**Kick-off: CNC glass cutting table**

Window makers and glaziers with one or two people in the cutting room still score large sheets by hand. Our dealers ask for an automatic cutting table that one person can run. It scores flat glass, and the operator then opens the scores on the same table. We plan 80 a year.

What it must do:
- Take sheets up to 2700 x 2100 mm, 2 to 19 mm thick, and reach all of the sheet.
- Let one person position the heaviest sheet, and open long scores with both hands on the glass.
- Press the wheel with a set force from 30 to 155 N. If air or power fails, the wheel must leave the glass.
- Travel at 120 m/min or more in both directions.
- Keep scores within 0.3 mm of the programmed line.

Where it must fit:
- Working height 900 mm, adjustable by 20 mm up and down to meet neighbouring tables.
- Floor space 4.2 x 3.7 m, including everything that moves or overhangs.
- At most 1800 kg, for the dealers' fork-lifts.
- Supply: 380 V three-phase, 6 kW installed; compressed air at 6 bar through G1/4.
- Indoor workshops with glass dust and cutting oil.

Safety and service:
- Emergency stops to EN 60204-1 wherever the operator normally stands.
- The operator changes the cutting wheel without tools.
- Dealers install and repair the machine, so wearing parts must be ordinary catalogue sizes.

Cost: at most 14,000 euros to build, so that dealers can sell at about 24,000. At this volume, tooling has to pay for itself within a few dozen machines.

Processes and suppliers are open. Please come back with a layout, the main calculations, and an honest list of what still needs testing.

---

**A 270 kg sheet and one person**

The largest sheet weighs 2.7 x 2.1 x 0.019 x 2500 = 269 kg, or 2.64 kN. Dragged over felt at a friction of 0.3, it would take about 800 N, too much for one person. Ball casters would let it roll, but they leave the glass on points under a wheel that presses with 155 N. I float the sheet on air instead. With the blower off, the sheet lies flat on felt. The weight over the area is only 466 Pa, so a 1.5 kW centrifugal blower rated at 2 kPa has pressure in hand.

**Move the wheel, not the sheet**

Feeding the sheet under a fixed bridge needs at least twice its shorter side, 4.2 m, plus the table's edges and the console, and the floor allows only 4.2 m. So the table stands still and a bridge travels over it, with a carriage running along the bridge. Travel is 2744 x 2170 mm between buffers.

The wheel rides 155 mm ahead of the beam's centre, which puts the middle of its reach 159 mm right of the table's middle. The crosswise breakout bar therefore lies 175 mm to the right, close to the middle of the sheet.

**A bed that is also an air room**

A 20 mm steel top plate of 3200 x 2300 mm would weigh 1160 kg, most of the allowance. I use a welded frame of 100 x 100 x 6 mm square tube, with 40 x 80 mm joists under 25 mm plywood and 3 mm felt. The joists and thin sheet floors form four closed air rooms. They feed 336 float holes, 3 mm in the felt and 8 mm in the deck, so the two need not line up exactly. The four 46 mm inlets have 2.8 times the holes' total area, so they do not throttle the air.

Welding distorts such a frame. The X rails and racks therefore sit on steel bars that are ground in line after welding and straightening. Pins placed from one jig set the depth of the gear mesh.

**A wide bridge on short guides**

The side plates stand 2.4 m apart, but the guide blocks on each side are only 262 mm apart. Driven from one side, the far end would magnify any play about nine times. Each end gets its own 1.2 kW servo, pinion and rack. The rails lie below the table's edge, out of the way of the glass.

The beam is an aluminium extrusion, 110 x 185 mm, of about 40 kg. A steel tube of that outline with 6 mm walls would weigh about 70 kg. Under 155 N at mid-span, with I = 25 x 10^6 mm4, the extrusion bends 155 x 2444³ / (48 x 69,000 x 25 x 10^6) = 0.03 mm.

The moving mass is an estimated 134 kg. Reaching 2 m/s within 0.3 m takes 6.7 m/s², or 0.9 kN. Directly on a 40 mm pinion, each 4 N m motor would give 200 N and far more speed than needed. A planetary reducer would solve that, but I expect two of them to cost more than two belt stages. The cost limit decides for belts, 32 to 72 teeth. Each side then gives 4 x 2.25 x 0.95 / 0.020, or about 425 N continuously and 1280 N at peak. At 160 m/min the motors turn at 2865 rpm.

The pinion overhangs its two 6203 bearings. At peak force the nearer one carries about 3.6 kN before belt pull, against a static rating of 4.75 kN.

**The carriage**

The carriage and head weigh an estimated 17 kg and need 113 N for the same acceleration. A 400 W servo with a 5:1 reducer on a 60 mm pinion gives 1.27 x 5 x 0.95 / 0.030 = 200 N. There is one such drive and little room under the hood, so here a bought planetary reducer is right. Two size 15 rails on the beam's front carry the carriage.

**Pressing and steering the wheel**

A motor-driven lift would hold a position, but scoring needs a force on glass of any thickness. I use a low-friction air cylinder of 25 mm bore with a proportional regulator. At 4 bar it pushes with 196 N. The return spring, less the head's weight, takes about 40 N, which leaves 155 N. When air fails, the spring lifts the head: it pulls with about 33 N against 20 N of weight.

The wheel trails its axis by 1.5 mm. Even 155 N acting fully sideways needs only 0.23 N m. A 100 W servo through a 2:1 belt gives 0.6 N m. Cutting oil drips through the hollow spindle. A sprung ball holds the wheel holder, so it pulls out by hand.

**Opening the score from below**

Pushing sheets to the table's edge to break them would mean turning 270 kg. Two painted beech bars, lengthwise and crosswise, rise 20 mm under the score at the press of a pedal. Each stands on a steel tube over guided 63 mm cylinders, two under the cross bar and three under the long one, which give 1.87 kN each at 6 bar. A full sheet, floated clear of the parked head, sits 0.33 m off-centre on the long bar. With a cylinder at each end only, it would load the worse one with 2.64 x 1.385 / 2.11 = 1.73 kN, to which the bar's own weight adds about 0.1 kN. That would leave 2% for friction, so a third cylinder stands 455 mm right of the middle. It takes 1.87 kN of the 2.84 kN, and each end is left with about 0.5 kN.

The bars cross. The long one runs through, and the cross bar's two halves are joined below it by notched steel cheeks. With the cross bar up, 4.5 mm remains under the long one. Each bar is pinned to its cylinders, so bending does not jam their guides.

**Eighty a year**

Injection moulds would not pay back. The hood is vacuum formed in ABS, which asks for a simple shell in two halves with a band over the seam. The guards round the X belts are printed in ASA, with upright walls that need no supports. Skirts and cabinet are laser-cut, folded steel, and the console's arm is welded mainly from laser-cut sheet. Plates that locate guides or bearings are milled aluminium. Servos, guides, racks, belts, cylinders, valves and drag chains are bought.

**Lines to a moving head**

Fifteen lines run through a large drag chain to the bridge, and seven of them go on through a small one to the carriage. A junction board in the hood gathers valves and sensors on one cable, which keeps the small chain small. Strain reliefs hold the bundles at the chains' ends. The cabinet sits behind the near skirt, with filters over its grilles against glass dust.

**Building and servicing**

The frame is welded, ground, drilled and painted first. Then come bars, blower and cabinet, the X rails and racks, the deck and felt, the two bridge ends, the beam, and the carriage as one bench-built unit. Skirts, chains, hood and console follow. The bar cylinders are tightened only after their bar has run through its stroke.

**Check against the memo**

- Sheet size: to be checked with the shock absorbers; 2732 x 2158 mm between limit switches with the present buffers, so a full-length sheet must lie within 16 mm of its place, and the shock absorbers may take at most 32 mm of the length.
- Thickness: met for scoring at 19 mm, where the hood clears the sheet by 6 mm; at 2 mm the wheel has 1.5 mm of stroke left, and the tolerances of felt, deck and beam have to be added up against it.
- One-person handling: to be tested; the pressure suffices on paper, but airflow under a partly covered table is unproven.
- Hands free for opening: by pedals; met by calculation, as the long bar's three cylinders give 5.61 kN for the 2.84 kN of the heaviest sheet and the bar, and the cross bar's two 3.74 kN for about as much.
- Wheel force: 155 N met by calculation, as the regulator's 5 bar gives 245 - 40 = 205 N before friction; 30 N depends on friction and is to be tested.
- Wheel lifts on failure: to be tested; a power cut also vents the cylinder, but the spring has only about 13 N to spare, less friction, and must be stiffer if the head sticks.
- Speed: met; 160 and 150 m/min for the 120 asked, at 2865 of 3000 and 3980 of 5000 rpm.
- Accuracy: to be tested; rack backlash alone is 0.14 mm, the reducer adds 0.04 mm crosswise, and belt stretch, guide play and rack errors are still to be summed.
- Height adjustment: met; the feet allow 40 mm up and 49 mm down, against 20 mm each way.
- Floor space: to be checked with the light barriers; 3.80 x 3.30 m so far, with the hood overhanging at the right end, which leaves 0.4 m each way for them.
- Mass: about 1500 kg estimated; to be weighed.
- Supply: met; motors total 4.4 kW, and drives, blower and 24 V supply draw 3.1 + 2.3 + 0.1 = 5.5 kVA at rated current, so less than 6 kW; the air inlet is G1/4 for 6 bar.
- Emergency stops: placed at the console, the pedals and the right end; stopping is to be tested. They don't protect someone in the bridge's way: light barriers must stop it, at a distance still to be worked out that may cost floor space.
- Dust and oil: wipers and filters are fitted, and the bearings are ordered sealed, as 6203-2RS and 6000-2RS; the larger ones that must replace the 6203 have to be sealed too; to be tested.
- Wheel change without tools: no tool is needed, but reaching the holder through the 25 mm gap under the hood is to be tested; if it fails, the hood needs an opening.
- Catalogue wearing parts: partly missed; belts, bearings, guides and racks are catalogue sizes, but the X pinion shafts and large pulleys are our own parts; a bought keyed pinion and pulley must replace them. Such a pulley does not reach round the bearings, so the pinion overhangs further: they must be larger, and their load be worked out again.
- Cost: not costed; the tube frame, belt reduction, printed guards and formed hood serve it, but parts and labour must be priced against the 14,000 euros.
- Tooling: payback not shown; the dies for beam and duct and the hood's moulds must be set against their saving per machine.

Three weak spots remain. A raised bar lifts glass thicker than 5 mm to the hood's level, so the bridge must be parked and thick glass floated clear of the head first. The edge finder locks the pedals but overlooks the hood's front. One more at each corner would still miss its middle, which stands 48 mm further forward, so how many are needed, and where, has to be worked out. The X buffers take about 70 J, a bridge at 1 m/s, and not the 480 J of full speed, so the controller must brake; a switch 306 mm before the buffers at each end checks its position. If that fails, the bridge could break its stops, so shock absorbers in larger holders must replace the buffers. With the carriage at its side, each must take (134 - 17) / 2 + 17 = 75.5 kg at full speed, or 270 J, plus the motors' push; they may cost travel. And changing an X belt means removing stops, a guard and the motor, and running the pinion off its rack; the new pinion's mounting must free the belt more easily, or the dealers be asked.

Not yet in the model that follows:

- Needed before release: light barriers, shock absorbers and their holders, more edge finders, bought X pinions and pulleys with larger bearings.

design.py (build123d, millimetres) builds the pieces and their assembly, and ends with product, the parts list, where each made piece names the folder of its shop programs. Its other words: bodies: what moves as one, the first standing still; joins: how the copies of a body hold; joints: a tree, each at 0 in the pose drawn; stops: copies that meet at the end of a range; couples: gears, screws, belts and cables; springs: their two ends; cables: drawn only; order: each copy with the way it comes from, and how far; show: about six seconds of the product at work; beside: lies by the product; slings: cloth or cord fast to two bodies; carries: the load of its use; yearly: how many are made in a year; spec: the ratings, loads, sizes and flows of such a product; drives: what moves each axis; tools: tool points with their payload; unit: two parts of one bought reducer or screw. Part 1 of 6:

FILE: design.py
"""CNC glass scoring table for sheets of 2700 x 2100: air flotation, two breakout bars, bridge, carriage, lifting and swivelling wheel."""

import math
from collections import defaultdict, namedtuple
from functools import cache

from build123d import *


# ---- Stock
SKIN, SHEET, HEAVY, STOUT = 1.52, 1.9, 2.66, 3.42  # steel sheet, 16, 14, 12 and 10 gauge
BEND_R = {SKIN: 2, SHEET: 2.5, HEAVY: 3.5, STOUT: 4.5}
PITCH = {3: 0.5, 4: 0.7, 5: 0.8, 6: 1, 8: 1.25, 10: 1.5, 20: 2.5}
FINE = {5: 0.5, 12: 1}  # the inductive switches' threads
CORE = {3: 2.5, 4: 3.3, 5: 4.2, 6: 5, 8: 6.8, 10: 8.5, 20: 17.5}
CLEAR = {3: 3.4, 4: 4.5, 5: 5.5, 6: 6.6, 8: 9, 10: 11}
CLINCH = {4: (5.4, 7.9, 2), 6: (8.7, 11, 4)}  # self-clinching nuts: hole, body, height
INSERT_D, INSERT_L, BOSS_D, BOSS_H = 5, 8, 11, 12  # M4 heat-set inserts in the printed guards
CABLE_HOLE, DUCT_HOLE, ROOF_HOLE, LEAD_IN = 40, 38, 44, 0.5

# ---- Table top
TABLE_L, TABLE_W, TABLE_Z = 3200, 2300, 900
FELT_T, DECK_T = 3, 25
TRIM_T, TRIM_H, TRIM_W = 3, 32, 35
DECK_Z = TABLE_Z - FELT_T - DECK_T
DECK_X, DECK_Y = TABLE_L / 2 - TRIM_T, TABLE_W / 2 - TRIM_T
SLOT_W, CROSS_X = 46, 175  # the bars' slots; the cross bar lies right of the middle
DECK_W, DECK_MID = DECK_Y - SLOT_W / 2, (DECK_Y + SLOT_W / 2) / 2
DECK_SPAN = {"left": (-DECK_X, CROSS_X - SLOT_W / 2), "right": (CROSS_X + SLOT_W / 2, DECK_X)}
DECK_SCREW_Y = (DECK_MID - 400, DECK_MID + 400)
AIR_PITCH, AIR_ROWS, AIR_DECK_D, AIR_FELT_D = 130, 8, 8, 3  # float holes, wide in the deck so that the felt may lie 2 off
SIDE_TRIM_X, END_TRIM_Y, END_TRIM_X = (-1500, -1000, -500, 0, 500, 1000, 1500), (-1080, -DECK_MID, -90, 90, DECK_MID, 1080), 1580

# ---- Breakout bars
BAR_W, BAR_H, BAR_Z, BAR_LIFT = 40, 25, 874.5, 20
LONG_BAR_L, CROSS_BAR_L, CROSS_BAR_Y = 2990, 1024, 598
LONG_BAR_SCREWS, CROSS_BAR_SCREWS = (-1400, -850, -500, -100, 100, 600, 850, 1400), (-270, 40, 420)
CARRIER_H, CARRIER_WALL = 60, 3
CARRIER_Z = BAR_Z - CARRIER_H
CHEEK_T, CHEEK_L, CHEEK_Z, CHEEK_H, CHEEK_NOTCH = 6.35, 520, 750, 98, (56, 40)
RAM_BODY, RAM_H, RAM_HOLES, RAM_PLATE_HOLES, RAM_INSET = 80, 88, 56.5, 70, 55  # guided cylinder, 63 bore, holes to ISO 21287
RAM_ANGLE, RAM_ANGLE_T, RAM_ANGLE_L, RAM_Z = 100, 10, 120, 700
RAM_SEAT_Z = RAM_Z - SKIN  # under a shim that sets the bar just below the felt
RAM_BRACKET_HOLE = 11  # each cylinder finds its own place under its carrier's pin, whatever the frame drew in welding
CLEVIS_L, CLEVIS_GAP, CLEVIS_RISE, CLEVIS_PIN_Z, CLEVIS_PIN = 92, 41, 10, 26, (10, 54)  # each carrier is pinned to its cylinders, so that it may tilt and bow without cocking them
RAM_TOP = CARRIER_Z - CLEVIS_RISE

# ---- Welded base
TUBE, TUBE_WALL = 100, 6
LEG_X, LEG_Y, LEG_L = 1160, 890, 640
BASE_X, BASE_Y, BASE_Z = LEG_X + TUBE / 2, LEG_Y + TUBE / 2, 185
LONG_RAIL_L, CROSS_RAIL_L = 2 * LEG_X - TUBE, 2 * LEG_Y - TUBE
BEARER_Z = BASE_Z + TUBE
UPPER_RAIL_X, CABINET_BEARERS, BLOWER_BEARERS = (0, 350), (-700, -100), (290, 470)
FOOT_PLATE_T, FOOT_D, FOOT_STEM = 19.05, 105, 190
RAM_X, RAM_Y = LONG_RAIL_L / 2 - RAM_INSET, CROSS_RAIL_L / 2 - RAM_INSET
MID_RAM_X = UPPER_RAIL_X[1] + TUBE / 2 + RAM_INSET  # the long bar's third cylinder, on the side where the heaviest sheet lies

# ---- Welded top frame
JOIST_W, JOIST_H, JOIST_WALL = 40, 80, 5
JOIST_Z = DECK_Z - JOIST_H
PAN_Z = JOIST_Z - SHEET
LEG_Z = PAN_Z - LEG_L
FRAME_X, WEB_Y = 1595, 1124
ANGLE_W, ANGLE_H, ANGLE_T = 80, 160, 10
INNER_Y = WEB_Y - ANGLE_T
END_TUBE_X, SPINE_Y = FRAME_X - JOIST_W / 2, 52
RIB_X = {"left": CROSS_X - SPINE_Y, "right": CROSS_X + SPINE_Y}
JOIST_X = {"left": (-1080, -680, -280), "right": (660, 1080)}
BEARING_X = {"left": (-END_TUBE_X, *JOIST_X["left"], RIB_X["left"]), "right": (RIB_X["right"], *JOIST_X["right"], END_TUBE_X)}
SPIGOT_D, SPIGOT_WALL, SPIGOT_L, SPIGOT_X, SPIGOT_Y = 50, 2, 40, {"left": -470, "right": 870}, 300
HOSE_WALL, HOSE_R, HOSE_SHORT, HOSE_CLAMP = 3, 160, 5, (9, 0.7, 15)  # the clamp's width, thickness and place
PAN_SLOT = 90  # the base's long rail stands through each pan floor

# ---- X guides: size 30 profile rail, module 2 rack
Guide = namedtuple("Guide", "w h screw seat block_w block_h block_l holes tap")
X_GUIDE = Guide(28, 26, 8, (14, 12), 90, 42, 98, (52, 72), 10)
BLOCK_FLANGE = 16  # as on a catalogue block of size 30, whose steel is 70 long
BLOCK_CLEAR = 0.3  # the share of a rail's height that its block leaves free
Y_GUIDE = Guide(15, 15, 4, (7.5, 5.3), 34, 28, 62, (26, 26), 4)
Z_GUIDE = Guide(15, 10, 3, (6, 4.5), 32, 16, 59, (25, 25), 3)
SEAT_T, SEAT_STOCK, RAIL_SEAT_H, RACK_SEAT_H = 16.5, 0.5, 35, 25  # frame and beam are straightened and their seats ground in line, as they are too long for the mill
SEAT_LEDGE, DATUM_PIN, DATUM_OUT, DATUM_PINS = 6, (4, 12), 4, (8, 400)  # rail and rack lie on pins from one jig, which set the depth of the mesh
SEAT_Y = WEB_Y + SEAT_T
X_RAIL_Z, X_RAIL_L, X_RAIL_SCREWS = 727, 3150, (40, 80)
MODULE, BACKLASH, RACK_SIDE, RACK_PITCH_LINE, RACK_HOLE = 2, 0.14, 24, 22, 8
RACK_STEP = 20 * math.pi * MODULE
X_RACK_SCREWS, X_RACK_X, X_RACK_Z = 24, 22, 798
STOP_X, STOP_Z, STOP_SIZE = 1580, 763, (30, 40, 70)
STOP_OUT = 72  # so far from the web the buffer meets the block's pad, and spares its plastic end cap
STOP_FLANGE_T, STOP_FLANGE, STOP_SCREWS = 15.88, ((-15, 40), (-20, 61)), [(28, -7), (28, 48), (-3, 48)]  # from the holder's axis: toward the table's middle, and up
X_BUFFER = (30, 25)
X_FACE = STOP_X - STOP_SIZE[0] / 2 - X_BUFFER[1]
X_SWITCHES = {"X limit switch": (1532, 766), "X slow switch": (1232, 751)}  # they see the ball block's steel flange 6, and its body 306, before the buffer; braking from full speed takes 195

# ---- Skirts, tanks and chain tray
SKIRT_TOP, END_SKIRT_TOP, SKIRT_LIP, SKIRT_RETURN, SKIRT_SCREW_Z = 690, 786, 45, 26, 660
SKIRT_SCREW_X, END_SCREW_Y, SKIRT_SCREW_IN = (-1000, -500, 0, 500, 1000), (-560, 0, 560), 25
VENTS, VENT_PITCH, VENT_X, VENT_W, VENT_Z, VENT_LEAN = 12, 71, 204, 10, (300, 402, 476), 66
END_VENT_Y, END_VENT_PITCH, END_HOLE = (-629, 233), 42, (730, 630)
SWITCH_SCREWS, SKIRT_EARTH = (-48, 48), (-730, 540)
BREAKER_AT, BREAKER_BOX, BREAKER_SCREWS, BREAKER_WAYS = (-450, 610), (290, 170, 100), (-157, 157), (-70, 70)  # outside the left skirt, along it from its middle and above the floor
AIR_UNIT_AT, AIR_WAY = (-120, 630), (-30, 622)  # beside the breakers
FAR_STOP_X, STOP_BRACKET, STOP_BRACKET_T, STOP_BRACKET_Y = (450, 1400), (110, 84), 4.76, 1056  # stop buttons at the pedals and at the right end
TANK_X, TANK_Y, TANK_CAP, TANK_CAP_H, TANK_D, TANK_H, TANK_RODS = 1314, -730, 136, 40, 124, 360, 106
TANK_SHELF_T, TANK_SHELF = 12.7, (-184, 72, 150)
TRAY_X, TRAY_Y, TRAY_LIP, TRAY_GAP_X, TRAY_SCREW_Y = (-1740, 210), (-1335, -1170), 28, 20, -1192
ARM_X, ARM_SIDE, ARM_WALL, ARM_END, ARM_SCREW_Y = (-820, 190), 40, 5, -845, (-910, -870)
Chain = namedtuple("Chain", "w h r lower upper link gap sunk")
X_CHAIN, X_CHAIN_X, X_CHAIN_Y = Chain(110, 55, 235, 1530, 230, 80, 2, 1.5), -1550, -1265
X_CHAIN_Z, X_CHAIN_END = BASE_Z + STOUT + X_CHAIN.r, X_CHAIN_X + X_CHAIN.lower
CHAIN_WALL, CHAIN_SCREWS, CHAIN_GRIP = 5, 30, (8, 33)  # the strain relief in each end bracket: its width, and its bore round a bundle
END_PLATE_X, TRAY_EARTH = 130, (-200, -1192)  # between the chain's end and the plate, the cables turn toward the base under a cover
COVER_SCREW_X, COVER_FOOT = (-5, 115), 14
LANE_X, LANE_Y, RISER_X = (105, 50), (-1295, -1253), -130  # the two cable bundles

# ---- Bridge; x from the beam's centre
BRIDGE_X = -1295
PAD_SIZE, PLATE_T = (74, 90, 30), 19.05
PLATE_Y = SEAT_Y + X_GUIDE.block_h + PAD_SIZE[2]
BLOCK_X = (-135, 127)
X_MOTOR_Z, X_PINION_X, X_PINION_TEETH = 795, 134, 20
X_PINION_Z = X_RACK_Z + RACK_PITCH_LINE + MODULE * X_PINION_TEETH / 2
BEAM_L, BEAM_W, BEAM_H, BEAM_Z = 2680, 110, 185, 930
BEAM_FLANGE, BEAM_FRONT, BEAM_BACK, BEAM_WEB, BEAM_SEAT_H = 12, 10, 6, 6, 36  # walls
BEAM_TOP = BEAM_Z + BEAM_H
SADDLE_Z = BEAM_Z - PLATE_T
SIDE_PLATE = [(-205, 665), (-92, 665), (-80, 690), (66, 690), (78, 665), (112, 665), (127, 676), (142, 665), (202, 665), (202, 885), (104, 885), (90, SADDLE_Z), (-90, SADDLE_Z), (-205, 835)]
SADDLE_X, SADDLE_Y, SADDLE_SCREW_X, BEAM_SCREWS = 90, (1204, 1320), (-78, 78), ((-32, 32), (1256, 1300))
DOWEL_D, DOWEL_L, DOWEL_X = 8, 24, (-36, 36)
HOME_X, HOME_Z, HOME_GAP = -160, 808, 2  # senses the rack's end
BRIDGE_EARTH, DUCT_BOND, DUCT_EARTH_Y = (-100, 850), (-100, 876), -1180
HANGER_X, HANGER_SCREWS, HANGER_Z, HANGER_OUT = (-100, -20), (-72, -32), 712, 92
DUCT_W, DUCT_H, DUCT_WALL, DUCT_PORT_X = 210, 145, 3, (-180, -88)
DUCT_X, DUCT_TOP = -(BEAM_W + DUCT_W) / 2, BEAM_Z + DUCT_H
CAP_T, CAP_X, CAP_Z, CAP_STEP, CAP_INSET = 9.53, (-270, 73), (905, 1140), (-52, 1082), 6
CAP_SCREWS = [(0, BEAM_Z + CAP_INSET), (0, BEAM_TOP - CAP_INSET), *((x, z) for x in DUCT_PORT_X for z in (BEAM_Z + CAP_INSET, DUCT_TOP - CAP_INSET))]
Y_RAIL_Z, Y_RAIL_L, Y_RAIL_SCREWS = (950, 1094), 2620, (44, 60)
Y_RACK_SCREWS, Y_RACK_BACK, Y_PINION_TEETH = 18, -49, 30
Y_PINION_X = Y_RACK_BACK + RACK_PITCH_LINE + MODULE * Y_PINION_TEETH / 2
Y_SHOULDER = 3  # each rail and the rack lie against a datum shoulder
Y_STOP_X, Y_FACE, Y_STOP, Y_STOP_SCREWS = 37, 1205, (32, 70, 32), 20  # a low block at each end of the beam
Y_BUFFER, Y_HOLDER, Y_HOLDER_Y, Y_HOLDER_SCREWS = (30, 30), (40, 35, 35), 72.5, 13  # the buffers ride under the top plate
Y_CHAIN, Y_CHAIN_Y, Y_CHAIN_HOLE = Chain(90, 42, 105, 1350, 90, 36, 12, 3.5), -1120, 290
Y_CHAIN_Z = DUCT_TOP + Y_CHAIN.r

# ---- X drive, along the pinion shaft from its inner end
Servo = namedtuple("Servo", "frame length flange pilot circle screw shaft shaft_l")
X_SERVO, Y_SERVO, C_SERVO = Servo(110, 170, 12, 95, 130, 8, 19, 55), Servo(60, 100, 7, 50, 70, 5, 14, 30), Servo(40, 75, 5, 30, 46, 4, 8, 25)
PINION_Y = SEAT_Y + 1
PINION_W, COLLAR_D, COLLAR_END, JOURNAL_D, SHAFT_L = 24, 28, 25, 17, 77.5
KEY_SIDE, KEY_L, KEY_AT, KEY_SUNK = 5, 14, 32.5, 3  # DIN 6885 A 5 x 5 x 14
X_BEARING, X_BEARING_AT = (17, 24.4, 40, 12), (43, 66)  # 6203-2RS
CARTRIDGE_D, CARTRIDGE_ENDS, CARTRIDGE_LIP_D, CARTRIDGE_FLANGE, CARTRIDGE_CIRCLE = 52, (41, 78), 35, (80, 65), 66
CARTRIDGE_RELIEF = 0.3  # only the flange seats: spigot and outer bearing stand so far off their pocket's floor
PLATE_AT = PLATE_Y - PINION_Y
SPACER_D, WASHER_T = 22, 3
X_PULLEY_TEETH, X_BELT_PITCH, X_BELT_AT = (32, 72), 5, (45, 65)  # HTD 5M, 550 long
HTD_GROOVE, HTD_DEPTH, HTD_TIP = 3.3, 2.1, 0.48  # ISO 13050 H5M: the groove's bottom diameter, its depth and the tip radius
DISH_D, DISH_FLOOR, DISH_CONE, DISH_WINDOW = 92, 40, ((48, 29), (53, 44)), 16  # the large pulley reaches round the cartridge
MOTOR_SHIFT, NUT_POCKET = 5, (13.2, 12.5, 9)  # the motor slides so far to tension the belt; its nuts' pockets: width, span, depth
GUARD_R, GUARD_WALL, GUARD_H, GUARD_RECESS = (31.5, 60.5), 4, (45, 59, 85), (789, 826, 864)  # it reaches to the rack, to the trim, and everywhere else to the frame
GUARD_LID = (882, 2.4)  # it is shut where it stands above the side plate: from this height, so thick
GUARD_CORNER = (148, 70)  # its lower front corner clears the stop's flange: from this x, beyond this reach
GUARD_GAP, GUARD_SCREWS = 0.4, {"front": [(191, 804), (191, 876)], "rear": [(48, 868), (68, 762)]}  # its floor is thinned to pass so far over the front block's pad

# ---- Carriage; x from the beam's centre, y from the tool
CARRIAGE_Y, CARRIAGE_T = -955, 12.7
FRONT_X = BEAM_W / 2 + Y_GUIDE.block_h
FACE_X = FRONT_X + CARRIAGE_T
FRONT_W, FRONT_Z, Y_BLOCK_Y, FRONT_SCREW_Y, FRONT_WINDOW = 220, (930, 1295), 70, (-95, -55, 55, 95), (70, 1238, 36)
TOP_W, TOP_BACK, TOP_Z = 240, -219, 1152
SHELF_Z = TOP_Z + CARRIAGE_T
BACK_T, BACK_SCREW_Y = 3.04, 90
REDUCER_H, REDUCER_PILOT, REDUCER_CIRCLE = 78, 40, 52  # planetary reducer, frame 60
POST_W, POST_Y, POST_LIP, POST_SCREW_Y = 84, -68, 38, (-90, -46)
Y_SWITCHES, REGULATOR_AT, LIFT_VALVE_AT = [(-35, -52), (-35, 52)], (-120, 75), (-10, 100)  # the switches leave the rack 6 before the buffers meet their blocks
Y_GUARD_R, Y_GUARD_WALL, Y_GUARD_GAP, Y_GUARD_SCREW_Y = 36, 3, 3, 42.5
OIL_VALVE_AT, EDGE_SENSOR_AT = (80, 1022), (-80, 1010)
BOARD_SIZE, BOARD_RADIUS, BOARD_AT, BOARD_HOLES, BOARD_STANDOFF = (100, 70, 1.6), 2, (65, 1305), (90, 60), 10
BOARD_PLUGS = {"link": (0, 24), "lift": (-37, -21), "oil": (-27, -21), "force": (-16, -21), "home": (-5, -21), "limit": (6, -21), "raised": (17, -21), "index": (28, -21), "edge": (39, -21)}

# ---- Hood
HOOD_X, HOOD_Z, HOOD_R, HOOD_HALF, HOOD_T = 110, 1180, 232, 165, 3  # centre and radius of the brow
HOOD_BACK, HOOD_BOTTOM, HOOD_NOTCH, HOOD_SEAM = -225, 925, (97, 1173), 1
HOOD_SHOULDER, HOOD_BLENDS = ((156, HOOD_HALF), (180, 148), (184, 130)), (14, 12, 10)
HOOD_CHAIN_GAP, HOOD_PORT = (100, 1294), (70, 1236, 22)
HOOD_EYES = [(9, 1273), (35, 1273), (99, 1252), (99, 1214)]  # small holes round the port on the near side
HOOD_BAR, HOOD_BAR_SCREW_Y = 16, 90
HOOD_SLEEVE = (6.5, 4.8, HOOD_T)  # a steel sleeve under each screw's head takes the clamping force off the plastic
HOOD_BARS = [(FRONT_X - HOOD_BAR / 2, 1196), (FRONT_X - HOOD_BAR / 2, 1280), (TOP_BACK + HOOD_BAR / 2, 1245)]
BAND_W, BAND_T, BAND_REACH, BAND_R = 184, 5, 148, 46

# ---- Lift and swivel
TOOL_X, TOOL_Z, Z_STROKE = 155, 930.5, 30
Z_RAIL_Z, Z_RAIL_L, Z_RAIL_SCREWS, Z_BLOCK_Z = 1055, 110, (3, 40), 1066
SLIDE_X = FACE_X + Z_GUIDE.block_h
SLIDE_W, SLIDE_H, SLIDE_LIP, SLIDE_T, SLIDE_TOP = 84, 150, 40, 10, 1108
LIFT_X, LIFT_BODY, LIFT_H, LIFT_HOLES = 133, 40, 62, 28  # compact cylinder, 25 bore
LIFT_ANGLE, LIFT_ANGLE_T, LIFT_ANGLE_Z, LIFT_SCREW = 60, 8, 1120, (32, 1165)
LIFT_Z = LIFT_ANGLE_Z + LIFT_ANGLE_T
LIFT_ROD_HOLE = 11  # the M8 rod finds its own place in the slide, up to 1.5 off, so that the rail alone guides
SPRING_Y, SPRING_D, SPRING_WIRE, SPRING_FITTED, SPRING_FREE, SPRING_COILS, SPRING_ROD = 31, 14, 1.4, 76, 118, 24, 120
HOUSING_X, HOUSING_W, HOUSING_Z, HOUSING_H, HOUSING_LIP_D = (SLIDE_X + SLIDE_T, 177), 44, 958, 42, 22
HOUSING_SCREW_Y, HOUSING_SCREW_Z, COVER_SCREWS, COVER_T = 15, (973, 991), 16, 3.04
C_BEARING, C_BEARING_Z = (10, 15.1, 26, 8), (958, 989)  # 6000-2RS
SPINDLE_Z, SPINDLE_L, SPINDLE_HEAD, SPINDLE_NECK_D, SPINDLE_THREAD, SPINDLE_BORE = 943, 84, (18, 13), 14, 8, 5
SOCKET_D, SOCKET_L, SOCKET_SCREW = 8, 12, 6
PLUNGER_L, PLUNGER_BALL, DIMPLE = 9, 2.5, 0.6  # a sprung ball keeps the wheel holder, which pulls out downward without a tool
WHEEL_D, WHEEL_W, WHEEL_ANGLE, WHEEL_AXLE, WHEEL_TRAIL = 5.6, 1.08, 145, 1.4, 1.5
C_PULLEY_TEETH, C_BELT_PITCH, C_BELT_Z, C_PULLEY_TOP, C_MOTOR_X = (20, 40), 2, (1008, 1018), 1020, 204.6  # GT2, 160 long; 10 wide for the 144 N of the motor's peak
MOUNT_X, MOUNT_Z, MOUNT_SCREWS, MOUNT_OUT, INDEX_Z = (128, 238), (970, 1030), ((137, 982), (171, 982)), 26, 1004
C_MOTOR_SHIFT, C_GUARD_Z = 2.4, (975, 999, 1029)
C_SHAFT_FLAT = 0.5  # the motor pulley's set screw bears on a flat so deep
FLAG, FLAG_GAP = (3, 4), 0.6  # the index switch's target, the steel head of a cap screw in the pulley's hub: thread and length

# ---- Console
ARM_FACE, ARM_T, ARM_Y, ARM_Z, ARM_TOP, ARM_KNEE_Z, ARM_TAIL = -1760, 120, (-1585, -1360), (705, 860), 1076, 1035, -740
ARM_CAP_T = DESK_T = 4.76
STAND_Z, CONSOLE_Y = ARM_TOP + ARM_CAP_T, sum(ARM_Y) / 2
STUB_AT, STUB_SIZE, STUB_WALL, WINDOW_PLAY = (-830, 772), (120, 100), 4, 0.6
PAD_T, FLANGE_T, CONSOLE_PAD, CONSOLE_SCREWS, CONSOLE_WAY_Z = 15.88, 12.7, (200, 160, 786), (82, (726, 770)), 756
STUB_X = -FRAME_X - PAD_T - FLANGE_T
STAND_X, STAND_LEAN, STAND_H, STAND_LIP, STAND_SCREWS = -1875, 13, 280, 28, (18, (60, 225))
STAND_RIB, STAND_RIB_Y, STAND_RIB_HOLE = (105, 240, 12), 35, (66, 58, 24)  # foot, height, tip
COVER_LEAN, COVER_H = 3.5, 288
DISPLAY, DISPLAY_AT, VESA, VESA_Z = (340, 560, 34), (10, 282), 100, 190
DESK_Z, DESK_OUTLINE = 1046, [(-1880, -1300), (-1925, -1205), (-2075, -1205), (-2075, -1760), (-2012, -1900), (-1915, -1900), (-1880, -1740)]
GUSSET, GUSSET_Y = [(0, 0), (-185, 0), (-185, -55), (-165, -98), (0, -92)], (-1568, -1374)
KEYBOARD_AT, MOUSE_AT, START_AT = (-1995, -1525), (-1950, -1835), (-1903, -1668)
ESTOP_AT, RESET_AT, COVER_WAY = (-2022, -1256), (-1942, -1240), (45, 60)  # stop and reset stand beside the keyboard
STOP_BOX, STOP_BOX_SCREWS, BUTTON_BOX, BUTTON_SCREWS = (68, 50), (-42, 42), (34, 44, 22), (-14, 14)

# ---- Inside the base
BLOWER_X, BLOWER_Y, BLOWER_AXIS, BLOWER_OUTLET, BLOWER_FEET = 200, 620, 190, (200, 75), 115
MANIFOLD_L, MANIFOLD_WALL, MANIFOLD_FLANGE, MANIFOLD_FLANGE_T, MANIFOLD_SCREWS, MANIFOLD_FOOT_Y = 790, 3, 140, 6.35, 57, -410
MANIFOLD_Y, MANIFOLD_Z = BLOWER_Y - BLOWER_OUTLET[0] - MANIFOLD_FLANGE_T - MANIFOLD_L / 2, BEARER_Z + BLOWER_OUTLET[1]
CABINET_X, CABINET_Y, CABINET_H, CABINET_LIP, CABINET_SCREWS, CABINET_GLAND_Y = (-810, 150), (-832, -595), 390, 24, (25, -800), -720
CABINET_MID, CABINET_WALL_Y = sum(CABINET_X) / 2, CABINET_Y[1] - SHEET
CABINET_WAYS, CABINET_WAY_Z, DOOR_SCREW_Z = {"mains": -740, "left": -560, "right": -400, "safety": -300}, 350, (-140, 140)
CABINET_EARTH, DOOR_EARTH = (60, 330), (-30, 400)
UNIT_Z, UNIT_TAB = 470, 9
UNITS = {"Mains filter": ((70, 150, 70), (-745,)), "Controller": ((160, 150, 80), (-300,)), "Small drive": ((45, 160, 135), (-185, -130)), "X drive": ((70, 160, 175), (-60, 20))}
RAIL_UNITS = {"Earth block": ((50, 60, 50), (-657,)), "Contactor": ((45, 80, 90), (-607,)), "Blower starter": ((45, 80, 90), (-559,)), "Safety relay": ((45, 100, 115), (-496,)), "Power supply": ((50, 125, 115), (-445,))}
DIN_X, DIN_Z, DIN_SCREW_X, DIN_RAIL = (-700, -400), 535, (-691, -528, -409), (35, 27, 7.5, 1)  # EN 60715 TS 35: width, crown, depth, thickness
FILTER, FILTER_SCREWS = (136, 24), (-76, 76)  # a hooded filter mat over each side's grille
FAN_SIZE, FAN_HOLES = (120, 38), 105
PANEL_T, PANEL_Y, PANEL_Z, PANEL_SCREW_Y, DUMP_VALVE_AT, VALVE_BLOCK_AT = 6.35, (-720, -380), (490, 770), (-680, -420), (-650, 600), (-480, 630)
PEDAL_X, PEDAL_Y = (-300, 0, 300), 1020

X_RANGE = tuple(s * (X_FACE - PAD_SIZE[0] / 2) - BRIDGE_X - x for s, x in zip((-1, 1), BLOCK_X))
Y_RANGE = tuple(s * (Y_FACE - Y_BUFFER[1] - Y_HOLDER_Y - Y_HOLDER[1] / 2) - CARRIAGE_Y for s in (-1, 1))

# ======== Modelling aids

RIGHT, LEFT, FAR, NEAR, UP, DOWN = (1, 0, 0), (-1, 0, 0), (0, 1, 0), (0, -1, 0), (0, 0, 1), (0, 0, -1)
SIDES, CUT = (-1, 1), Mode.SUBTRACT
STANDING = (Align.CENTER, Align.CENTER, Align.MIN)
Drilling = namedtuple("Drilling", "at along d depth tap tap_depth sink seat blind ream pitch", defaults=(0, 0, 0, None, False, False, 0))


def at(point, z=UP, x=None):
    """A place: its origin, and where a piece's z and x point."""
    return Plane(point, x_dir=x or (FAR if abs(z[0]) > 0.9 else RIGHT), z_dir=z).location


def spaced(count, pitch):
    return [(k - (count - 1) / 2) * pitch for k in range(count)]


def corners(a, b):
    return [(s * a / 2, t * b / 2) for s in SIDES for t in SIDES]


def square_on(circle):
    return corners(circle / math.sqrt(2), circle / math.sqrt(2))


def drilled(d, points, along, wall, sink=0, seat=None):
    """Holes through a wall; sink: a countersink's diameter; seat: a counterbore's diameter and depth."""
    return [Drilling(p, along, d, wall + 1, sink=sink, seat=seat) for p in points]


def tapped(m, points, along, wall, fine=False):
    pitch, core = (FINE[m], m - FINE[m]) if fine else (PITCH[m], CORE[m])
    return [Drilling(p, along, core, wall + 4.5 * pitch, m, wall + 2.5 * pitch, pitch=pitch) for p in points]


def blind(m, points, along, length):
    return [Drilling(p, along, CORE[m], length + 2 * PITCH[m], m, length, blind=True, pitch=PITCH[m]) for p in points]


def clinched(m, points, along, wall):
    """Holes for self-clinching nuts."""
    return drilled(CLINCH[m][0], points, along, wall)


def pilot(d, points, along, depth):
    return [Drilling(p, along, d, depth, blind=True) for p in points]


def reamed(d, points, along, depth, is_blind=False):
    return [Drilling(p, along, d, depth + 1, blind=is_blind, ream=True) for p in points]


def bore(holes):
    """Drills the piece that is being built; threads are plain, at the major diameter."""
    kinds = defaultdict(list)
    for hole in holes:
        kinds[hole[2:]].append(at(hole.at, tuple(-v for v in hole.along)))
    for (d, depth, tap, tap_depth, sink, seat, is_blind, *_), places in kinds.items():
        mouth = (sink / 2, 0), (d / 2, (d - sink) / 2)
        mouth = mouth if sink else ((seat[0] / 2, 0), (seat[0] / 2, -seat[1]), (d / 2, -seat[1])) if seat else ((tap / 2, 0), (tap / 2, -tap_depth), (d / 2, -tap_depth)) if tap else ((d / 2, 0),)
        with Locations(*places):
            add(turned([(0, 0), *mouth, (d / 2, -depth), (0, -depth - 0.3 * d * is_blind)]), mode=CUT)


def lead_in(d, point):
    """Chamfers the mouth of an upright bore, at either end."""
    with Locations(point):
        add(turned([(0, -2 * LEAD_IN), (d / 2 - LEAD_IN, -2 * LEAD_IN), (d / 2 + LEAD_IN, 0), (d / 2 - LEAD_IN, 2 * LEAD_IN), (0, 2 * LEAD_IN)]), mode=CUT)


def outline(points, radius=0, plane=Plane.XY):
    with BuildSketch(plane) as sketch:
        Polygon(*(points if sum(a[0] * b[1] - a[1] * b[0] for a, b in zip(points, [*points[1:], points[0]])) > 0 else points[::-1]), align=None)
        if radius:
            fillet(sketch.vertices(), radius)
    return sketch.sketch


def turned(profile):
    """A round body about z from (radius, z) points."""
    with BuildPart() as body:
        revolve(outline(profile, plane=Plane.XZ), Axis.Z)
    return body.part


def block(x, y, z, mode=Mode.ADD):
    with Locations((min(x), min(y), min(z))):
        Box(abs(x[1] - x[0]), abs(y[1] - y[0]), abs(z[1] - z[0]), align=(Align.MIN,) * 3, mode=mode)


def barrel(d, z0, z1, points=((0, 0),), mode=Mode.ADD):
    with Locations(*[(x, y, z0) for x, y in points]):
        Cylinder(d / 2, z1 - z0, align=STANDING, mode=mode)


def stub(d, length, point, way, mode=Mode.ADD):
    with Locations(at(point, way)):
        Cylinder(d / 2, length, align=STANDING, mode=mode)


def about(width):
    return -width / 2, width / 2


def slab(w, h, radius, z0, z1, centre=(0, 0), mode=Mode.ADD):
    with BuildSketch(Plane.XY.offset(z0)) as sketch:
        with Locations(centre):
            RectangleRounded(w, h, radius)
    extrude(sketch.sketch, z1 - z0, mode=mode)


def slots(span, width, z0, z1, points=((0, 0),)):
    """Cuts slots along x; span lies between their centres."""
    with BuildSketch(Plane.XY.offset(z0)) as sketch:
        with Locations(*points):
            SlotCenterToCenter(span, width)
    extrude(sketch.sketch, z1 - z0, mode=CUT)


def hull(a, b, distance):
    """A band drawn taut round two circles, of radius a at the origin and b on +x."""
    c = (a - b) / distance
    s = math.sqrt(1 - c * c)
    with BuildSketch() as sketch:
        with BuildLine():
            ThreePointArc((a * c, a * s), (-a, 0), (a * c, -a * s))
            ThreePointArc((distance + b * c, b * s), (distance + b, 0), (distance + b * c, -b * s))
            for side in SIDES:
                Line((a * c, side * a * s), (distance + b * c, side * b * s))
        make_face()
    return sketch.sketch


def hexagon(flats, z0, z1, mode=Mode.ADD):
    with BuildSketch(Plane.XY.offset(z0)) as sketch:
        RegularPolygon(flats / 2, 6, major_radius=False)
    extrude(sketch.sketch, z1 - z0, mode=mode)


def flange(t, start, end, height, down=False):
    """Folds a flange from an edge of the flat base, which lies left of it on z = 0 to t. height: from the base's outer face, or the free corners (along, height)."""
    r, p, along = BEND_R[t], Vector(*start), Vector(*end) - Vector(*start)
    length, along = along.length, along.normalized()
    out = Vector(along.Y, -along.X)
    axis = p + Vector(0, 0, -r if down else t + r)
    way = -1 if down else 1
    with BuildSketch(Plane(axis, x_dir=out, z_dir=-along)) as bend:
        Circle(r + t)
        Circle(r, mode=CUT)
        Rectangle(r + t, r + t, align=(Align.MIN, Align.MIN if down else Align.MAX), mode=Mode.INTERSECT)
    extrude(bend.sketch, length, dir=along)
    free = height if isinstance(height, list) else [(length, height), (0, height)]
    wall = [(0, 0), (length, 0), *((s, way * (h - t - r)) for s, h in free)]
    extrude(outline(wall, plane=Plane(axis + out * r, x_dir=along, z_dir=out)), t, dir=out)


def fold(t):
    """What a bend takes of an outside size."""
    return t + BEND_R[t]


# Sawn stock: its axis, section and length, and the holes drilled in it. w lies along the next axis, h along the one after.
Stock = namedtuple("Stock", "axis section length holes", defaults=((),))


def box(w, h, wall):
    return {"type": "box", "w": w, "h": h, "wall": wall, "r": 2 * wall}


def rect(w, h):
    return {"type": "rect", "w": w, "h": h}


def angle(w, h, wall):
    return {"type": "angle", "w": w, "h": h, "wall": wall}


def sawn(stock):
    s = stock.section
    with BuildPart() as bar:
        with BuildSketch({"X": Plane.YZ, "Y": Plane.ZX, "Z": Plane.XY}[stock.axis].offset(-stock.length / 2)):
            if s["type"] == "box":
                RectangleRounded(s["w"], s["h"], s["r"])
                RectangleRounded(s["w"] - 2 * s["wall"], s["h"] - 2 * s["wall"], s["r"] - s["wall"], mode=CUT)
            elif s["type"] == "rect":
                RectangleRounded(s["w"], s["h"], s["r"]) if "r" in s else Rectangle(s["w"], s["h"])
            elif s["type"] == "angle":
                Rectangle(s["w"], s["wall"], align=Align.MIN)
                Rectangle(s["wall"], s["h"], align=Align.MIN)
            elif s["type"] == "tube":
                Circle(s["d"] / 2)
                Circle(s["d"] / 2 - s["wall"], mode=CUT)
            else:
                add(outline(s["outline"]))
                for void in s["holes"]:
                    add(outline(void), mode=CUT)
        extrude(amount=stock.length)
        bore(stock.holes)
    return bar.part


def flat(face, t, holes=()):
    with BuildPart() as plate:
        extrude(face, t)
        bore(holes)
    return plate.part


def rounded(x, y, radius):
    return outline([(x[0], y[0]), (x[1], y[0]), (x[1], y[1]), (x[0], y[1])], radius)


def on(points, z):
    return [(x, y, z) for x, y in points]


def gear(teeth, z):
    """Involute teeth of 20 degrees, a tooth on +x."""
    pitch_r = MODULE * teeth / 2
    base, root, tip = pitch_r * math.cos(math.radians(20)), pitch_r - 1.25 * MODULE, pitch_r + MODULE
    roll = lambda r: math.tan(math.acos(min(base / r, 1))) - math.acos(min(base / r, 1))
    spot = lambda r, side: Vector(r, 0).rotate(Axis.Z, side * math.degrees((math.pi * MODULE / 2 - BACKLASH) / 2 / pitch_r + roll(pitch_r) - roll(r)))
    with BuildSketch() as tooth:
        with BuildLine():
            for side in SIDES:
                ThreePointArc(*(spot(r, side) for r in (base, pitch_r, tip)))
            Line(spot(tip, -1), spot(tip, 1))
            Polyline(spot(base, -1), spot(root - 1, -1), spot(root - 1, 1), spot(base, 1))
        make_face()
    with BuildSketch(Plane.XY.offset(z)) as sketch:
        Circle(root)
        with PolarLocations(0, teeth):
            add(tooth.sketch)
    return sketch.sketch


# ======== Frame

BASE_TUBE, TOP_TUBE, TOP_TUBE_ACROSS = box(TUBE, TUBE, TUBE_WALL), box(JOIST_W, JOIST_H, JOIST_WALL), box(JOIST_H, JOIST_W, JOIST_WALL)
RIB_Y, JOIST_Y = (INNER_Y + SPINE_Y - JOIST_W / 2) / 2, (INNER_Y + SPINE_Y + JOIST_W / 2) / 2
LEG_SCREW = SKIRT_SCREW_Z - LEG_Z - LEG_L / 2
SPINE_SPAN = {side: (xs[0] + JOIST_W / 2, xs[-1] - JOIST_W / 2) for side, xs in BEARING_X.items()}
PAN_FLOOR_SPAN = {side: (xs[0], xs[-1]) for side, xs in BEARING_X.items()}


def deck_taps(middle, ys=DECK_SCREW_Y):
    return tapped(5, [(0, y - middle, JOIST_H / 2) for y in ys], DOWN, JOIST_WALL)


LEG = Stock("Z", BASE_TUBE, LEG_L, tapped(5, [(TUBE / 2, 0, LEG_SCREW)], LEFT, TUBE_WALL) + tapped(5, [(0, TUBE / 2, LEG_SCREW)], NEAR, TUBE_WALL))
LONG_RAIL = Stock("X", BASE_TUBE, LONG_RAIL_L, tapped(5, [(x, -SKIRT_SCREW_IN, -TUBE / 2) for x in SKIRT_SCREW_X], UP, TUBE_WALL)
                  + tapped(6, [(x, y + LEG_Y, -TUBE / 2) for x in ARM_X for y in ARM_SCREW_Y], UP, TUBE_WALL))
END_RAIL = Stock("Y", BASE_TUBE, CROSS_RAIL_L, tapped(5, [(TUBE / 2, y, 0) for y in END_SCREW_Y], LEFT, TUBE_WALL)
                 + tapped(5, [(SKIRT_SCREW_IN, y, -TUBE / 2) for y in END_SCREW_Y], UP, TUBE_WALL) + tapped(6, [(-TUBE / 2, y, 0) for y in PANEL_SCREW_Y], RIGHT, TUBE_WALL))
CROSS_RAIL = Stock("Y", BASE_TUBE, CROSS_RAIL_L, tapped(6, on([*((s * CABINET_SCREWS[0], CABINET_SCREWS[1]) for s in SIDES), (0, MANIFOLD_FOOT_Y),
                                                                *((0, BLOWER_Y + s * BLOWER_FEET) for s in SIDES)], TUBE / 2), DOWN, TUBE_WALL))
END_TUBE = Stock("Y", TOP_TUBE_ACROSS, 2 * INNER_Y, deck_taps(0, [s * y for s in SIDES for y in DECK_SCREW_Y]))
RIB = Stock("Y", TOP_TUBE_ACROSS, 2 * (INNER_Y - RIB_Y), deck_taps(RIB_Y))
JOIST = Stock("Y", TOP_TUBE_ACROSS, 2 * (INNER_Y - JOIST_Y), deck_taps(JOIST_Y) + drilled(25, [(JOIST_W / 2, y, 0) for y in spaced(3, 300)], LEFT, JOIST_W))  # the air passes from bay to bay
SPINE = {side: Stock("X", TOP_TUBE, b - a, drilled(6, [(0, 0, JOIST_H / 2)], DOWN, JOIST_WALL)) for side, (a, b) in SPINE_SPAN.items()}  # with a vent for welding
SIDE_ANGLE = Stock("X", angle(ANGLE_W, ANGLE_H, ANGLE_T), 2 * FRAME_X, tapped(10, [(s * (STOP_X - u), 0, STOP_Z + v - DECK_Z + ANGLE_H) for s in SIDES for u, v in STOP_SCREWS], FAR, ANGLE_T)
                   + tapped(12, [(-x, 0, z - DECK_Z + ANGLE_H) for x, z in X_SWITCHES.values()], FAR, ANGLE_T, fine=True))
RAIL_SEAT_Z, RACK_SEAT_Z = X_RAIL_Z - X_GUIDE.w / 2 - SEAT_LEDGE + RAIL_SEAT_H / 2, X_RACK_Z - SEAT_LEDGE + RACK_SEAT_H / 2


def datum_holes(high):
    return reamed(DATUM_PIN[0] - 0.03, [(x, -SEAT_T / 2, SEAT_LEDGE - DATUM_PIN[0] / 2 - high / 2) for x in spaced(*DATUM_PINS)], FAR, DATUM_PIN[1] - DATUM_OUT, True)


RAIL_SEAT = Stock("X", rect(SEAT_T, RAIL_SEAT_H), X_RAIL_L, blind(8, [(x, -SEAT_T / 2, X_RAIL_Z - RAIL_SEAT_Z) for x in spaced(*X_RAIL_SCREWS)], FAR, 14) + datum_holes(RAIL_SEAT_H))
RACK_SEAT = Stock("X", rect(SEAT_T, RACK_SEAT_H), round(X_RACK_SCREWS * RACK_STEP), blind(6, [(x, -SEAT_T / 2, X_RACK_Z + RACK_HOLE - RACK_SEAT_Z) for x in spaced(X_RACK_SCREWS, RACK_STEP)], FAR, 10) + datum_holes(RACK_SEAT_H))
RAM_BRACKET = Stock("X", angle(RAM_ANGLE, RAM_ANGLE, RAM_ANGLE_T), RAM_ANGLE_L, drilled(RAM_BRACKET_HOLE, [(x, RAM_INSET + y, 0) for x, y in corners(RAM_HOLES, RAM_HOLES)], UP, RAM_ANGLE_T))
SPIGOT = Stock("Z", {"type": "tube", "d": SPIGOT_D, "wall": SPIGOT_WALL}, SPIGOT_L)
FOOT_PLATE_HOLES = tapped(20, [(0, 0, FOOT_PLATE_T)], DOWN, FOOT_PLATE_T)


def make_leg():
    return sawn(LEG)


def make_long_rail():
    return sawn(LONG_RAIL)


def make_end_rail():
    return sawn(END_RAIL)


def make_cross_rail():
    return sawn(CROSS_RAIL)


def make_end_tube():
    return sawn(END_TUBE)


def make_rib():
    return sawn(RIB)


def make_joist():
    return sawn(JOIST)


def make_left_spine():
    return sawn(SPINE["left"])


def make_right_spine():
    return sawn(SPINE["right"])


def make_side_angle():
    return sawn(SIDE_ANGLE)


def make_rail_seat():
    return sawn(RAIL_SEAT)


def make_rack_seat():
    return sawn(RACK_SEAT)


def make_cylinder_bracket():
    return sawn(RAM_BRACKET)


def make_cylinder_shim():
    """The middle one of a set from 0.3 to 3."""
    return flat(rounded(about(RAM_BODY), about(RAM_BODY), 8), SKIN, drilled(9, on(corners(RAM_HOLES, RAM_HOLES), 0), UP, SKIN))


STOP_BRACKET_TAPS = tapped(4, [(x, -STOP_BRACKET[1] / 2, STOP_BRACKET_T) for x in STOP_BOX_SCREWS], DOWN, STOP_BRACKET_T)


def make_stop_bracket():
    """Hangs under the far side angle and carries a stop button."""
    return flat(rounded(about(STOP_BRACKET[0]), (-STOP_BRACKET[1], 0), 3), STOP_BRACKET_T, STOP_BRACKET_TAPS)


def make_spigot():
    return sawn(SPIGOT)


def make_foot_plate():
    return flat(rounded(about(TUBE), about(TUBE), 2 * TUBE_WALL), FOOT_PLATE_T, FOOT_PLATE_HOLES)


def make_tank_shelf():
    return flat(rounded(TANK_SHELF[:2], about(TANK_SHELF[2]), 8), TANK_SHELF_T, drilled(11, on(corners(TANK_RODS, TANK_RODS), 0), UP, TANK_SHELF_T))


def air_pan(side):
    """The floor of one field's air room; its origin lies over the spigot."""
    with BuildPart() as pan:
        with BuildSketch():
            add(rounded([x - SPIGOT_X[side] for x in PAN_FLOOR_SPAN[side]], (SPINE_Y - SPIGOT_Y, INNER_Y - SPIGOT_Y), 2))
            with Locations((-SPIGOT_X[side], LEG_Y - SPIGOT_Y)):
                Rectangle(LONG_RAIL_L, PAN_SLOT, mode=CUT)
            Circle(SPIGOT_D / 2 - SPIGOT_WALL, mode=CUT)
        extrude(amount=SHEET)
    return pan.part


def make_left_air_pan():
    return air_pan("left")


def make_right_air_pan():
    return air_pan("right")


# ======== Deck


def air_holes(side):
    """Three columns in each bay between the joists; x as in the table, y from the field's middle."""
    bays = zip(BEARING_X[side], BEARING_X[side][1:])
    return [(round((a + b) / 2) + x, y) for a, b in bays for x in spaced(3, AIR_PITCH) for y in spaced(AIR_ROWS, AIR_PITCH)]


def deck(side):
    (a, b), top = DECK_SPAN[side], DECK_T / 2
    mid, end = (a + b) / 2, -END_TRIM_X if side == "left" else END_TRIM_X
    holes = drilled(AIR_DECK_D, [(x - mid, y, top) for x, y in air_holes(side)], DOWN, DECK_T)
    holes += drilled(5.5, [(x - mid, y - DECK_MID, top) for x in BEARING_X[side] for y in DECK_SCREW_Y], DOWN, DECK_T, sink=11.2)
    holes += pilot(2.8, [(end - mid, y - DECK_MID, top) for y in END_TRIM_Y if y > 0], DOWN, 18)
    for s in SIDES:
        holes += pilot(2.8, [(x - mid, s * DECK_W / 2, 0) for x in SIDE_TRIM_X if a < x < b], (0, -s, 0), 24)
    return Stock("X", rect(DECK_W, DECK_T), b - a, holes)


FILLER_L = {"end": DECK_X - LONG_BAR_L / 2 - 4, "side": DECK_Y - CROSS_BAR_Y - CROSS_BAR_L / 2 - 4, "middle": CROSS_BAR_Y - CROSS_BAR_L / 2 - SLOT_W / 2 - 4}
FILLER = {name: Stock("X", rect(SLOT_W, DECK_T), length) for name, length in FILLER_L.items()}
TRIM_SCREW_Z = DECK_Z + DECK_T / 2
SIDE_TRIM = Stock("X", rect(TRIM_T, TRIM_H), TABLE_L, drilled(4.5, [(x, -TRIM_T / 2, TRIM_SCREW_Z - TABLE_Z + TRIM_H / 2) for x in SIDE_TRIM_X], FAR, TRIM_T, sink=8))
END_TRIM = Stock("X", angle(TRIM_W, TRIM_H, TRIM_T), 2 * DECK_Y, drilled(4.5, [(y, TABLE_L / 2 - END_TRIM_X, 0) for y in END_TRIM_Y], UP, TRIM_T, sink=8))


def make_left_deck():
    return sawn(deck("left"))


def make_right_deck():
    return sawn(deck("right"))


def make_end_filler():
    return sawn(FILLER["end"])


def make_side_filler():
    return sawn(FILLER["side"])


def make_middle_filler():
    return sawn(FILLER["middle"])


def make_side_trim():
    return sawn(SIDE_TRIM)


def make_end_trim():
    return sawn(END_TRIM)


def felt(side):
    """One field of the covering; its origin is where the bars cross."""
    end = (TABLE_L / 2 - TRIM_W) * (-1 if side == "left" else 1)
    with BuildPart() as field:
        with BuildSketch(Plane.XY.offset(-FELT_T / 2)):
            add(rounded(sorted((0, end - CROSS_X)), (0, DECK_Y), 0))
            with Locations((-CROSS_X, 0)):
                RectangleRounded(LONG_BAR_L + 3, BAR_W + 3, 1.5, mode=CUT)
            with Locations((0, CROSS_BAR_Y)):
                RectangleRounded(BAR_W + 3, CROSS_BAR_L + 3, 1.5, mode=CUT)
        extrude(amount=FELT_T)
        barrel(AIR_FELT_D, -FELT_T, FELT_T, [(x - CROSS_X, y + DECK_MID) for x, y in air_holes(side)], CUT)
    return field.part


def make_left_felt():
    return felt("left")


def make_right_felt():
    return felt("right")


# ======== Breakout bars


def breakout_bar(length, screws):
    return Stock("X", {**rect(BAR_W, BAR_H), "r": 3}, length, pilot(3.5, [(x, 0, -BAR_H / 2) for x in screws], UP, 18))


CLEVIS_HOLE, CLEVIS_HALF = CLEVIS_PIN[0] + 0.2, CLEVIS_GAP / 2 + STOUT
CLEVIS_EYES = [hole for s in SIDES for hole in drilled(CLEVIS_HOLE, [(0, s * CLEVIS_HALF, CLEVIS_PIN_Z)], (0, -s, 0), STOUT)]


def carrier(length, screws, rams):
    seats = [(x + dx, 0) for x in rams for dx in about(RAM_PLATE_HOLES)]
    holes = drilled(5.5, [(x, 0, CARRIER_H / 2) for x in screws], DOWN, CARRIER_WALL) + drilled(14, [(x, 0, -CARRIER_H / 2) for x in screws], UP, CARRIER_WALL)
    return Stock("X", box(BAR_W, CARRIER_H, CARRIER_WALL), length, holes + drilled(16, on(seats, CARRIER_H / 2), DOWN, CARRIER_H)
                 + drilled(CLEVIS_HOLE, [(x, -BAR_W / 2, CLEVIS_PIN_Z - CLEVIS_RISE - CARRIER_H / 2) for x in rams], FAR, BAR_W))


LONG_BAR, CROSS_BAR = breakout_bar(LONG_BAR_L, LONG_BAR_SCREWS), breakout_bar(CROSS_BAR_L, CROSS_BAR_SCREWS)
LONG_CARRIER, CROSS_CARRIER = carrier(LONG_BAR_L, LONG_BAR_SCREWS, (-RAM_X, MID_RAM_X, RAM_X)), carrier(CROSS_BAR_L, CROSS_BAR_SCREWS, (RAM_Y - CROSS_BAR_Y,))


def make_long_bar():
    return sawn(LONG_BAR)


def make_cross_bar():
    return sawn(CROSS_BAR)


def make_long_carrier():
    return sawn(LONG_CARRIER)


def make_cross_carrier():
    return sawn(CROSS_CARRIER)


def make_clevis():
    """A U of sheet on a cylinder's plate; the carrier rocks on the pin through its ears."""
    x, edge, top = about(CLEVIS_L), CLEVIS_HALF - fold(STOUT), CLEVIS_PIN_Z + 14
    ear = [(CLEVIS_L, 22), (CLEVIS_L / 2 + 14, top), (CLEVIS_L / 2 - 14, top), (0, 22)]
    with BuildPart() as clevis:
        block(x, (-edge, edge), (0, STOUT))
        flange(STOUT, (x[0], -edge), (x[1], -edge), ear)
        flange(STOUT, (x[1], edge), (x[0], edge), ear)
        bore(CLEVIS_EYES + drilled(9, [(u, 0, 0) for u in about(RAM_PLATE_HOLES)], UP, STOUT))
    return clevis.part


def make_crossing_cheek():
    """Joins the cross carrier's two lengths under the long carrier."""
    end, gap, floor = CHEEK_L / 2, CHEEK_NOTCH[0] / 2, CHEEK_NOTCH[1]
    half = [(90, 0), (end, 70), (end, CHEEK_H), (gap, CHEEK_H), (gap, floor)]
    return flat(outline(half + [(-x, z) for x, z in half[::-1]], 5), CHEEK_T)


# ======== Skirts and tray


def vents(xs):
    """Knee-shaped slots; y is the height above the floor."""
    low, knee, top = VENT_Z
    slope = math.degrees(math.atan2(knee - low, VENT_LEAN))
    with BuildSketch() as slots:
        with Locations(*[(x, (knee + top) / 2) for x in xs]):
            SlotCenterToCenter(top - knee, VENT_W, rotation=90)
        with Locations(*[(x - VENT_LEAN / 2, (knee + low) / 2) for x in xs]):
            SlotCenterToCenter(math.hypot(VENT_LEAN, knee - low), VENT_W, rotation=slope)
    return slots.sketch


def between(first, last, gaps, width):
    """The lengths of an edge that are left between gaps."""
    ends = [first, *(x + s * width / 2 for x in gaps for s in SIDES), last]
    return list(zip(ends[::2], ends[1::2]))


SKIRT_LOW = BASE_Z - SKIN + fold(SKIN)

def make_side_skirt():
    """Seen from outside: x as in the table, y the height, its flanges folded away."""
    end, top = BASE_X + SKIN - fold(SKIN) + 0.5, SKIRT_TOP - fold(SKIN)
    with BuildPart() as skirt:
        with BuildSketch():
            add(rounded((-end, end), (SKIRT_LOW, top), 0))
            add(vents([VENT_X + k * VENT_PITCH for k in range(VENTS)]), mode=CUT)
        extrude(amount=SKIN)
        for a, b in between(-LONG_RAIL_L / 2 + 10, LONG_RAIL_L / 2 - 10, ARM_X, ARM_SIDE + 10):
            flange(SKIN, (a, SKIRT_LOW), (b, SKIRT_LOW), SKIRT_LIP, down=True)
        flange(SKIN, (LONG_RAIL_L / 2 - 10, top), (-LONG_RAIL_L / 2 + 10, top), SKIRT_RETURN, down=True)
        flange(SKIN, (end, SKIRT_LOW), (end, top), SKIRT_RETURN, down=True)
        flange(SKIN, (-end, top), (-end, SKIRT_LOW), SKIRT_RETURN, down=True)
        bore(drilled(6, [(s * LEG_X, SKIRT_SCREW_Z, 0) for s in SIDES], UP, SKIN) + drilled(6, [(x, BASE_Z - SKIN, SKIRT_SCREW_IN - TUBE / 2) for x in SKIRT_SCREW_X], FAR, SKIN))
    return skirt.part


SKIRT_STUD = drilled(6, on([SKIRT_EARTH], 0), UP, SKIN)
AIR_UNIT_SCREWS = [(-30, 0), (30, 0)]
SUPPLY_SCREWS = {"Main switch": [(u - END_HOLE[0], END_HOLE[1]) for u in SWITCH_SCREWS], "Breaker": [(BREAKER_AT[0] + u, BREAKER_AT[1] + v) for u in BREAKER_SCREWS for v in about(BREAKER_BOX[1] - 40)],
                 "Air unit": [(AIR_UNIT_AT[0] + u, AIR_UNIT_AT[1] + v) for u, v in AIR_UNIT_SCREWS]}


def end_skirt(ways, holes):
    """Seen from outside; ways: where cables and hoses pass."""
    end = BASE_Y - SKIRT_RETURN
    with BuildPart() as skirt:
        with BuildSketch():
            add(rounded((-end, end), (SKIRT_LOW, END_SKIRT_TOP), 0))
            add(vents([y + k * END_VENT_PITCH for y in END_VENT_Y for k in range(VENTS)]), mode=CUT)
            with Locations(*[(s * END_HOLE[0], END_HOLE[1]) for s in SIDES], *ways):
                Circle(CABLE_HOLE / 2, mode=CUT)
        extrude(amount=SKIN)
        lip = -TANK_Y - TANK_SHELF[2] / 2 - 10
        flange(SKIN, (-lip, SKIRT_LOW), (lip, SKIRT_LOW), SKIRT_LIP, down=True)
        bore(drilled(6, on([*((s * LEG_Y, SKIRT_SCREW_Z) for s in SIDES), *((y, PAN_Z - TUBE / 2) for y in END_SCREW_Y)], 0), UP, SKIN))
        bore(drilled(6, [(y, BASE_Z - SKIN, SKIRT_SCREW_IN - TUBE / 2) for y in END_SCREW_Y], FAR, SKIN) + holes)
    return skirt.part


def make_end_skirt():
    return end_skirt([], [])


def make_supply_skirt():
    """The left end's skirt, which carries what must be reached without a tool: main switch, breakers and air unit."""
    return end_skirt([AIR_WAY, *((BREAKER_AT[0] + u, BREAKER_AT[1]) for u in BREAKER_WAYS)], SKIRT_STUD + drilled(5.5, on(sum(SUPPLY_SCREWS.values(), []), 0), UP, SKIN))


ARM_MID = (TRAY_Y[0] + ARM_END) / 2
TRAY_SCREWS, END_PLATE_SCREWS = [(x, TRAY_SCREW_Y) for x in ARM_X], [(ARM_X[1], X_CHAIN_Y + s * CHAIN_SCREWS) for s in SIDES]
X_CHAIN_FIXED = [(X_CHAIN_END - 22, X_CHAIN_Y + s * (X_CHAIN.w / 2 - 14)) for s in SIDES]
TRAY_ARM = Stock("Y", box(ARM_SIDE, ARM_SIDE, ARM_WALL), ARM_END - TRAY_Y[0], drilled(6.6, [(0, y - ARM_MID, ARM_SIDE / 2) for y in ARM_SCREW_Y], DOWN, ARM_WALL)
                 + drilled(14, [(0, y - ARM_MID, -ARM_SIDE / 2) for y in ARM_SCREW_Y], UP, ARM_WALL)
                 + tapped(5, [(0, y - ARM_MID, ARM_SIDE / 2) for _, y in (TRAY_SCREWS[1], *END_PLATE_SCREWS)], DOWN, ARM_WALL))


TRAY_NUTS = clinched(6, [(x, y - X_CHAIN_Y, STOUT) for x, y in X_CHAIN_FIXED], DOWN, STOUT)
TRAY_STUD = drilled(6, [(TRAY_EARTH[0], TRAY_EARTH[1] - X_CHAIN_Y, STOUT)], DOWN, STOUT)
CHAIN_COVER_SCREWS = [(x, X_CHAIN_Y - X_CHAIN.w / 2 + COVER_FOOT) for x in COVER_SCREW_X]
TRAY_TAPS = tapped(4, [(x, y - X_CHAIN_Y, STOUT) for x, y in CHAIN_COVER_SCREWS], DOWN, STOUT)


def make_tray_arm():
    return sawn(TRAY_ARM)


def make_chain_tray():
    near, far = TRAY_Y[0] - X_CHAIN_Y + fold(STOUT), TRAY_Y[1] - X_CHAIN_Y - fold(STOUT)
    with BuildPart() as tray:
        block(TRAY_X, (near, far), (0, STOUT))
        flange(STOUT, (TRAY_X[0], near), (TRAY_X[1], near), TRAY_LIP)
        flange(STOUT, (TRAY_GAP_X, far), (TRAY_X[0], far), TRAY_LIP)  # stops short where the cables leave
        flange(STOUT, (TRAY_X[1], far), (END_PLATE_X, far), TRAY_LIP)
        bore(TRAY_NUTS + TRAY_STUD + TRAY_TAPS + drilled(6, [(x, y - X_CHAIN_Y, 0) for x, y in TRAY_SCREWS + END_PLATE_SCREWS], UP, STOUT))
    return tray.part


def make_chain_end_plate():
    with BuildPart() as plate:
        block((fold(SHEET), TRAY_X[1] - END_PLATE_X - 4), about(X_CHAIN.w), (0, SHEET))
        flange(SHEET, (fold(SHEET), X_CHAIN.w / 2), (fold(SHEET), -X_CHAIN.w / 2), X_CHAIN.h)
        bore(drilled(6, [(x - END_PLATE_X, y - X_CHAIN_Y, 0) for x, y in END_PLATE_SCREWS], UP, SHEET))
    return plate.part
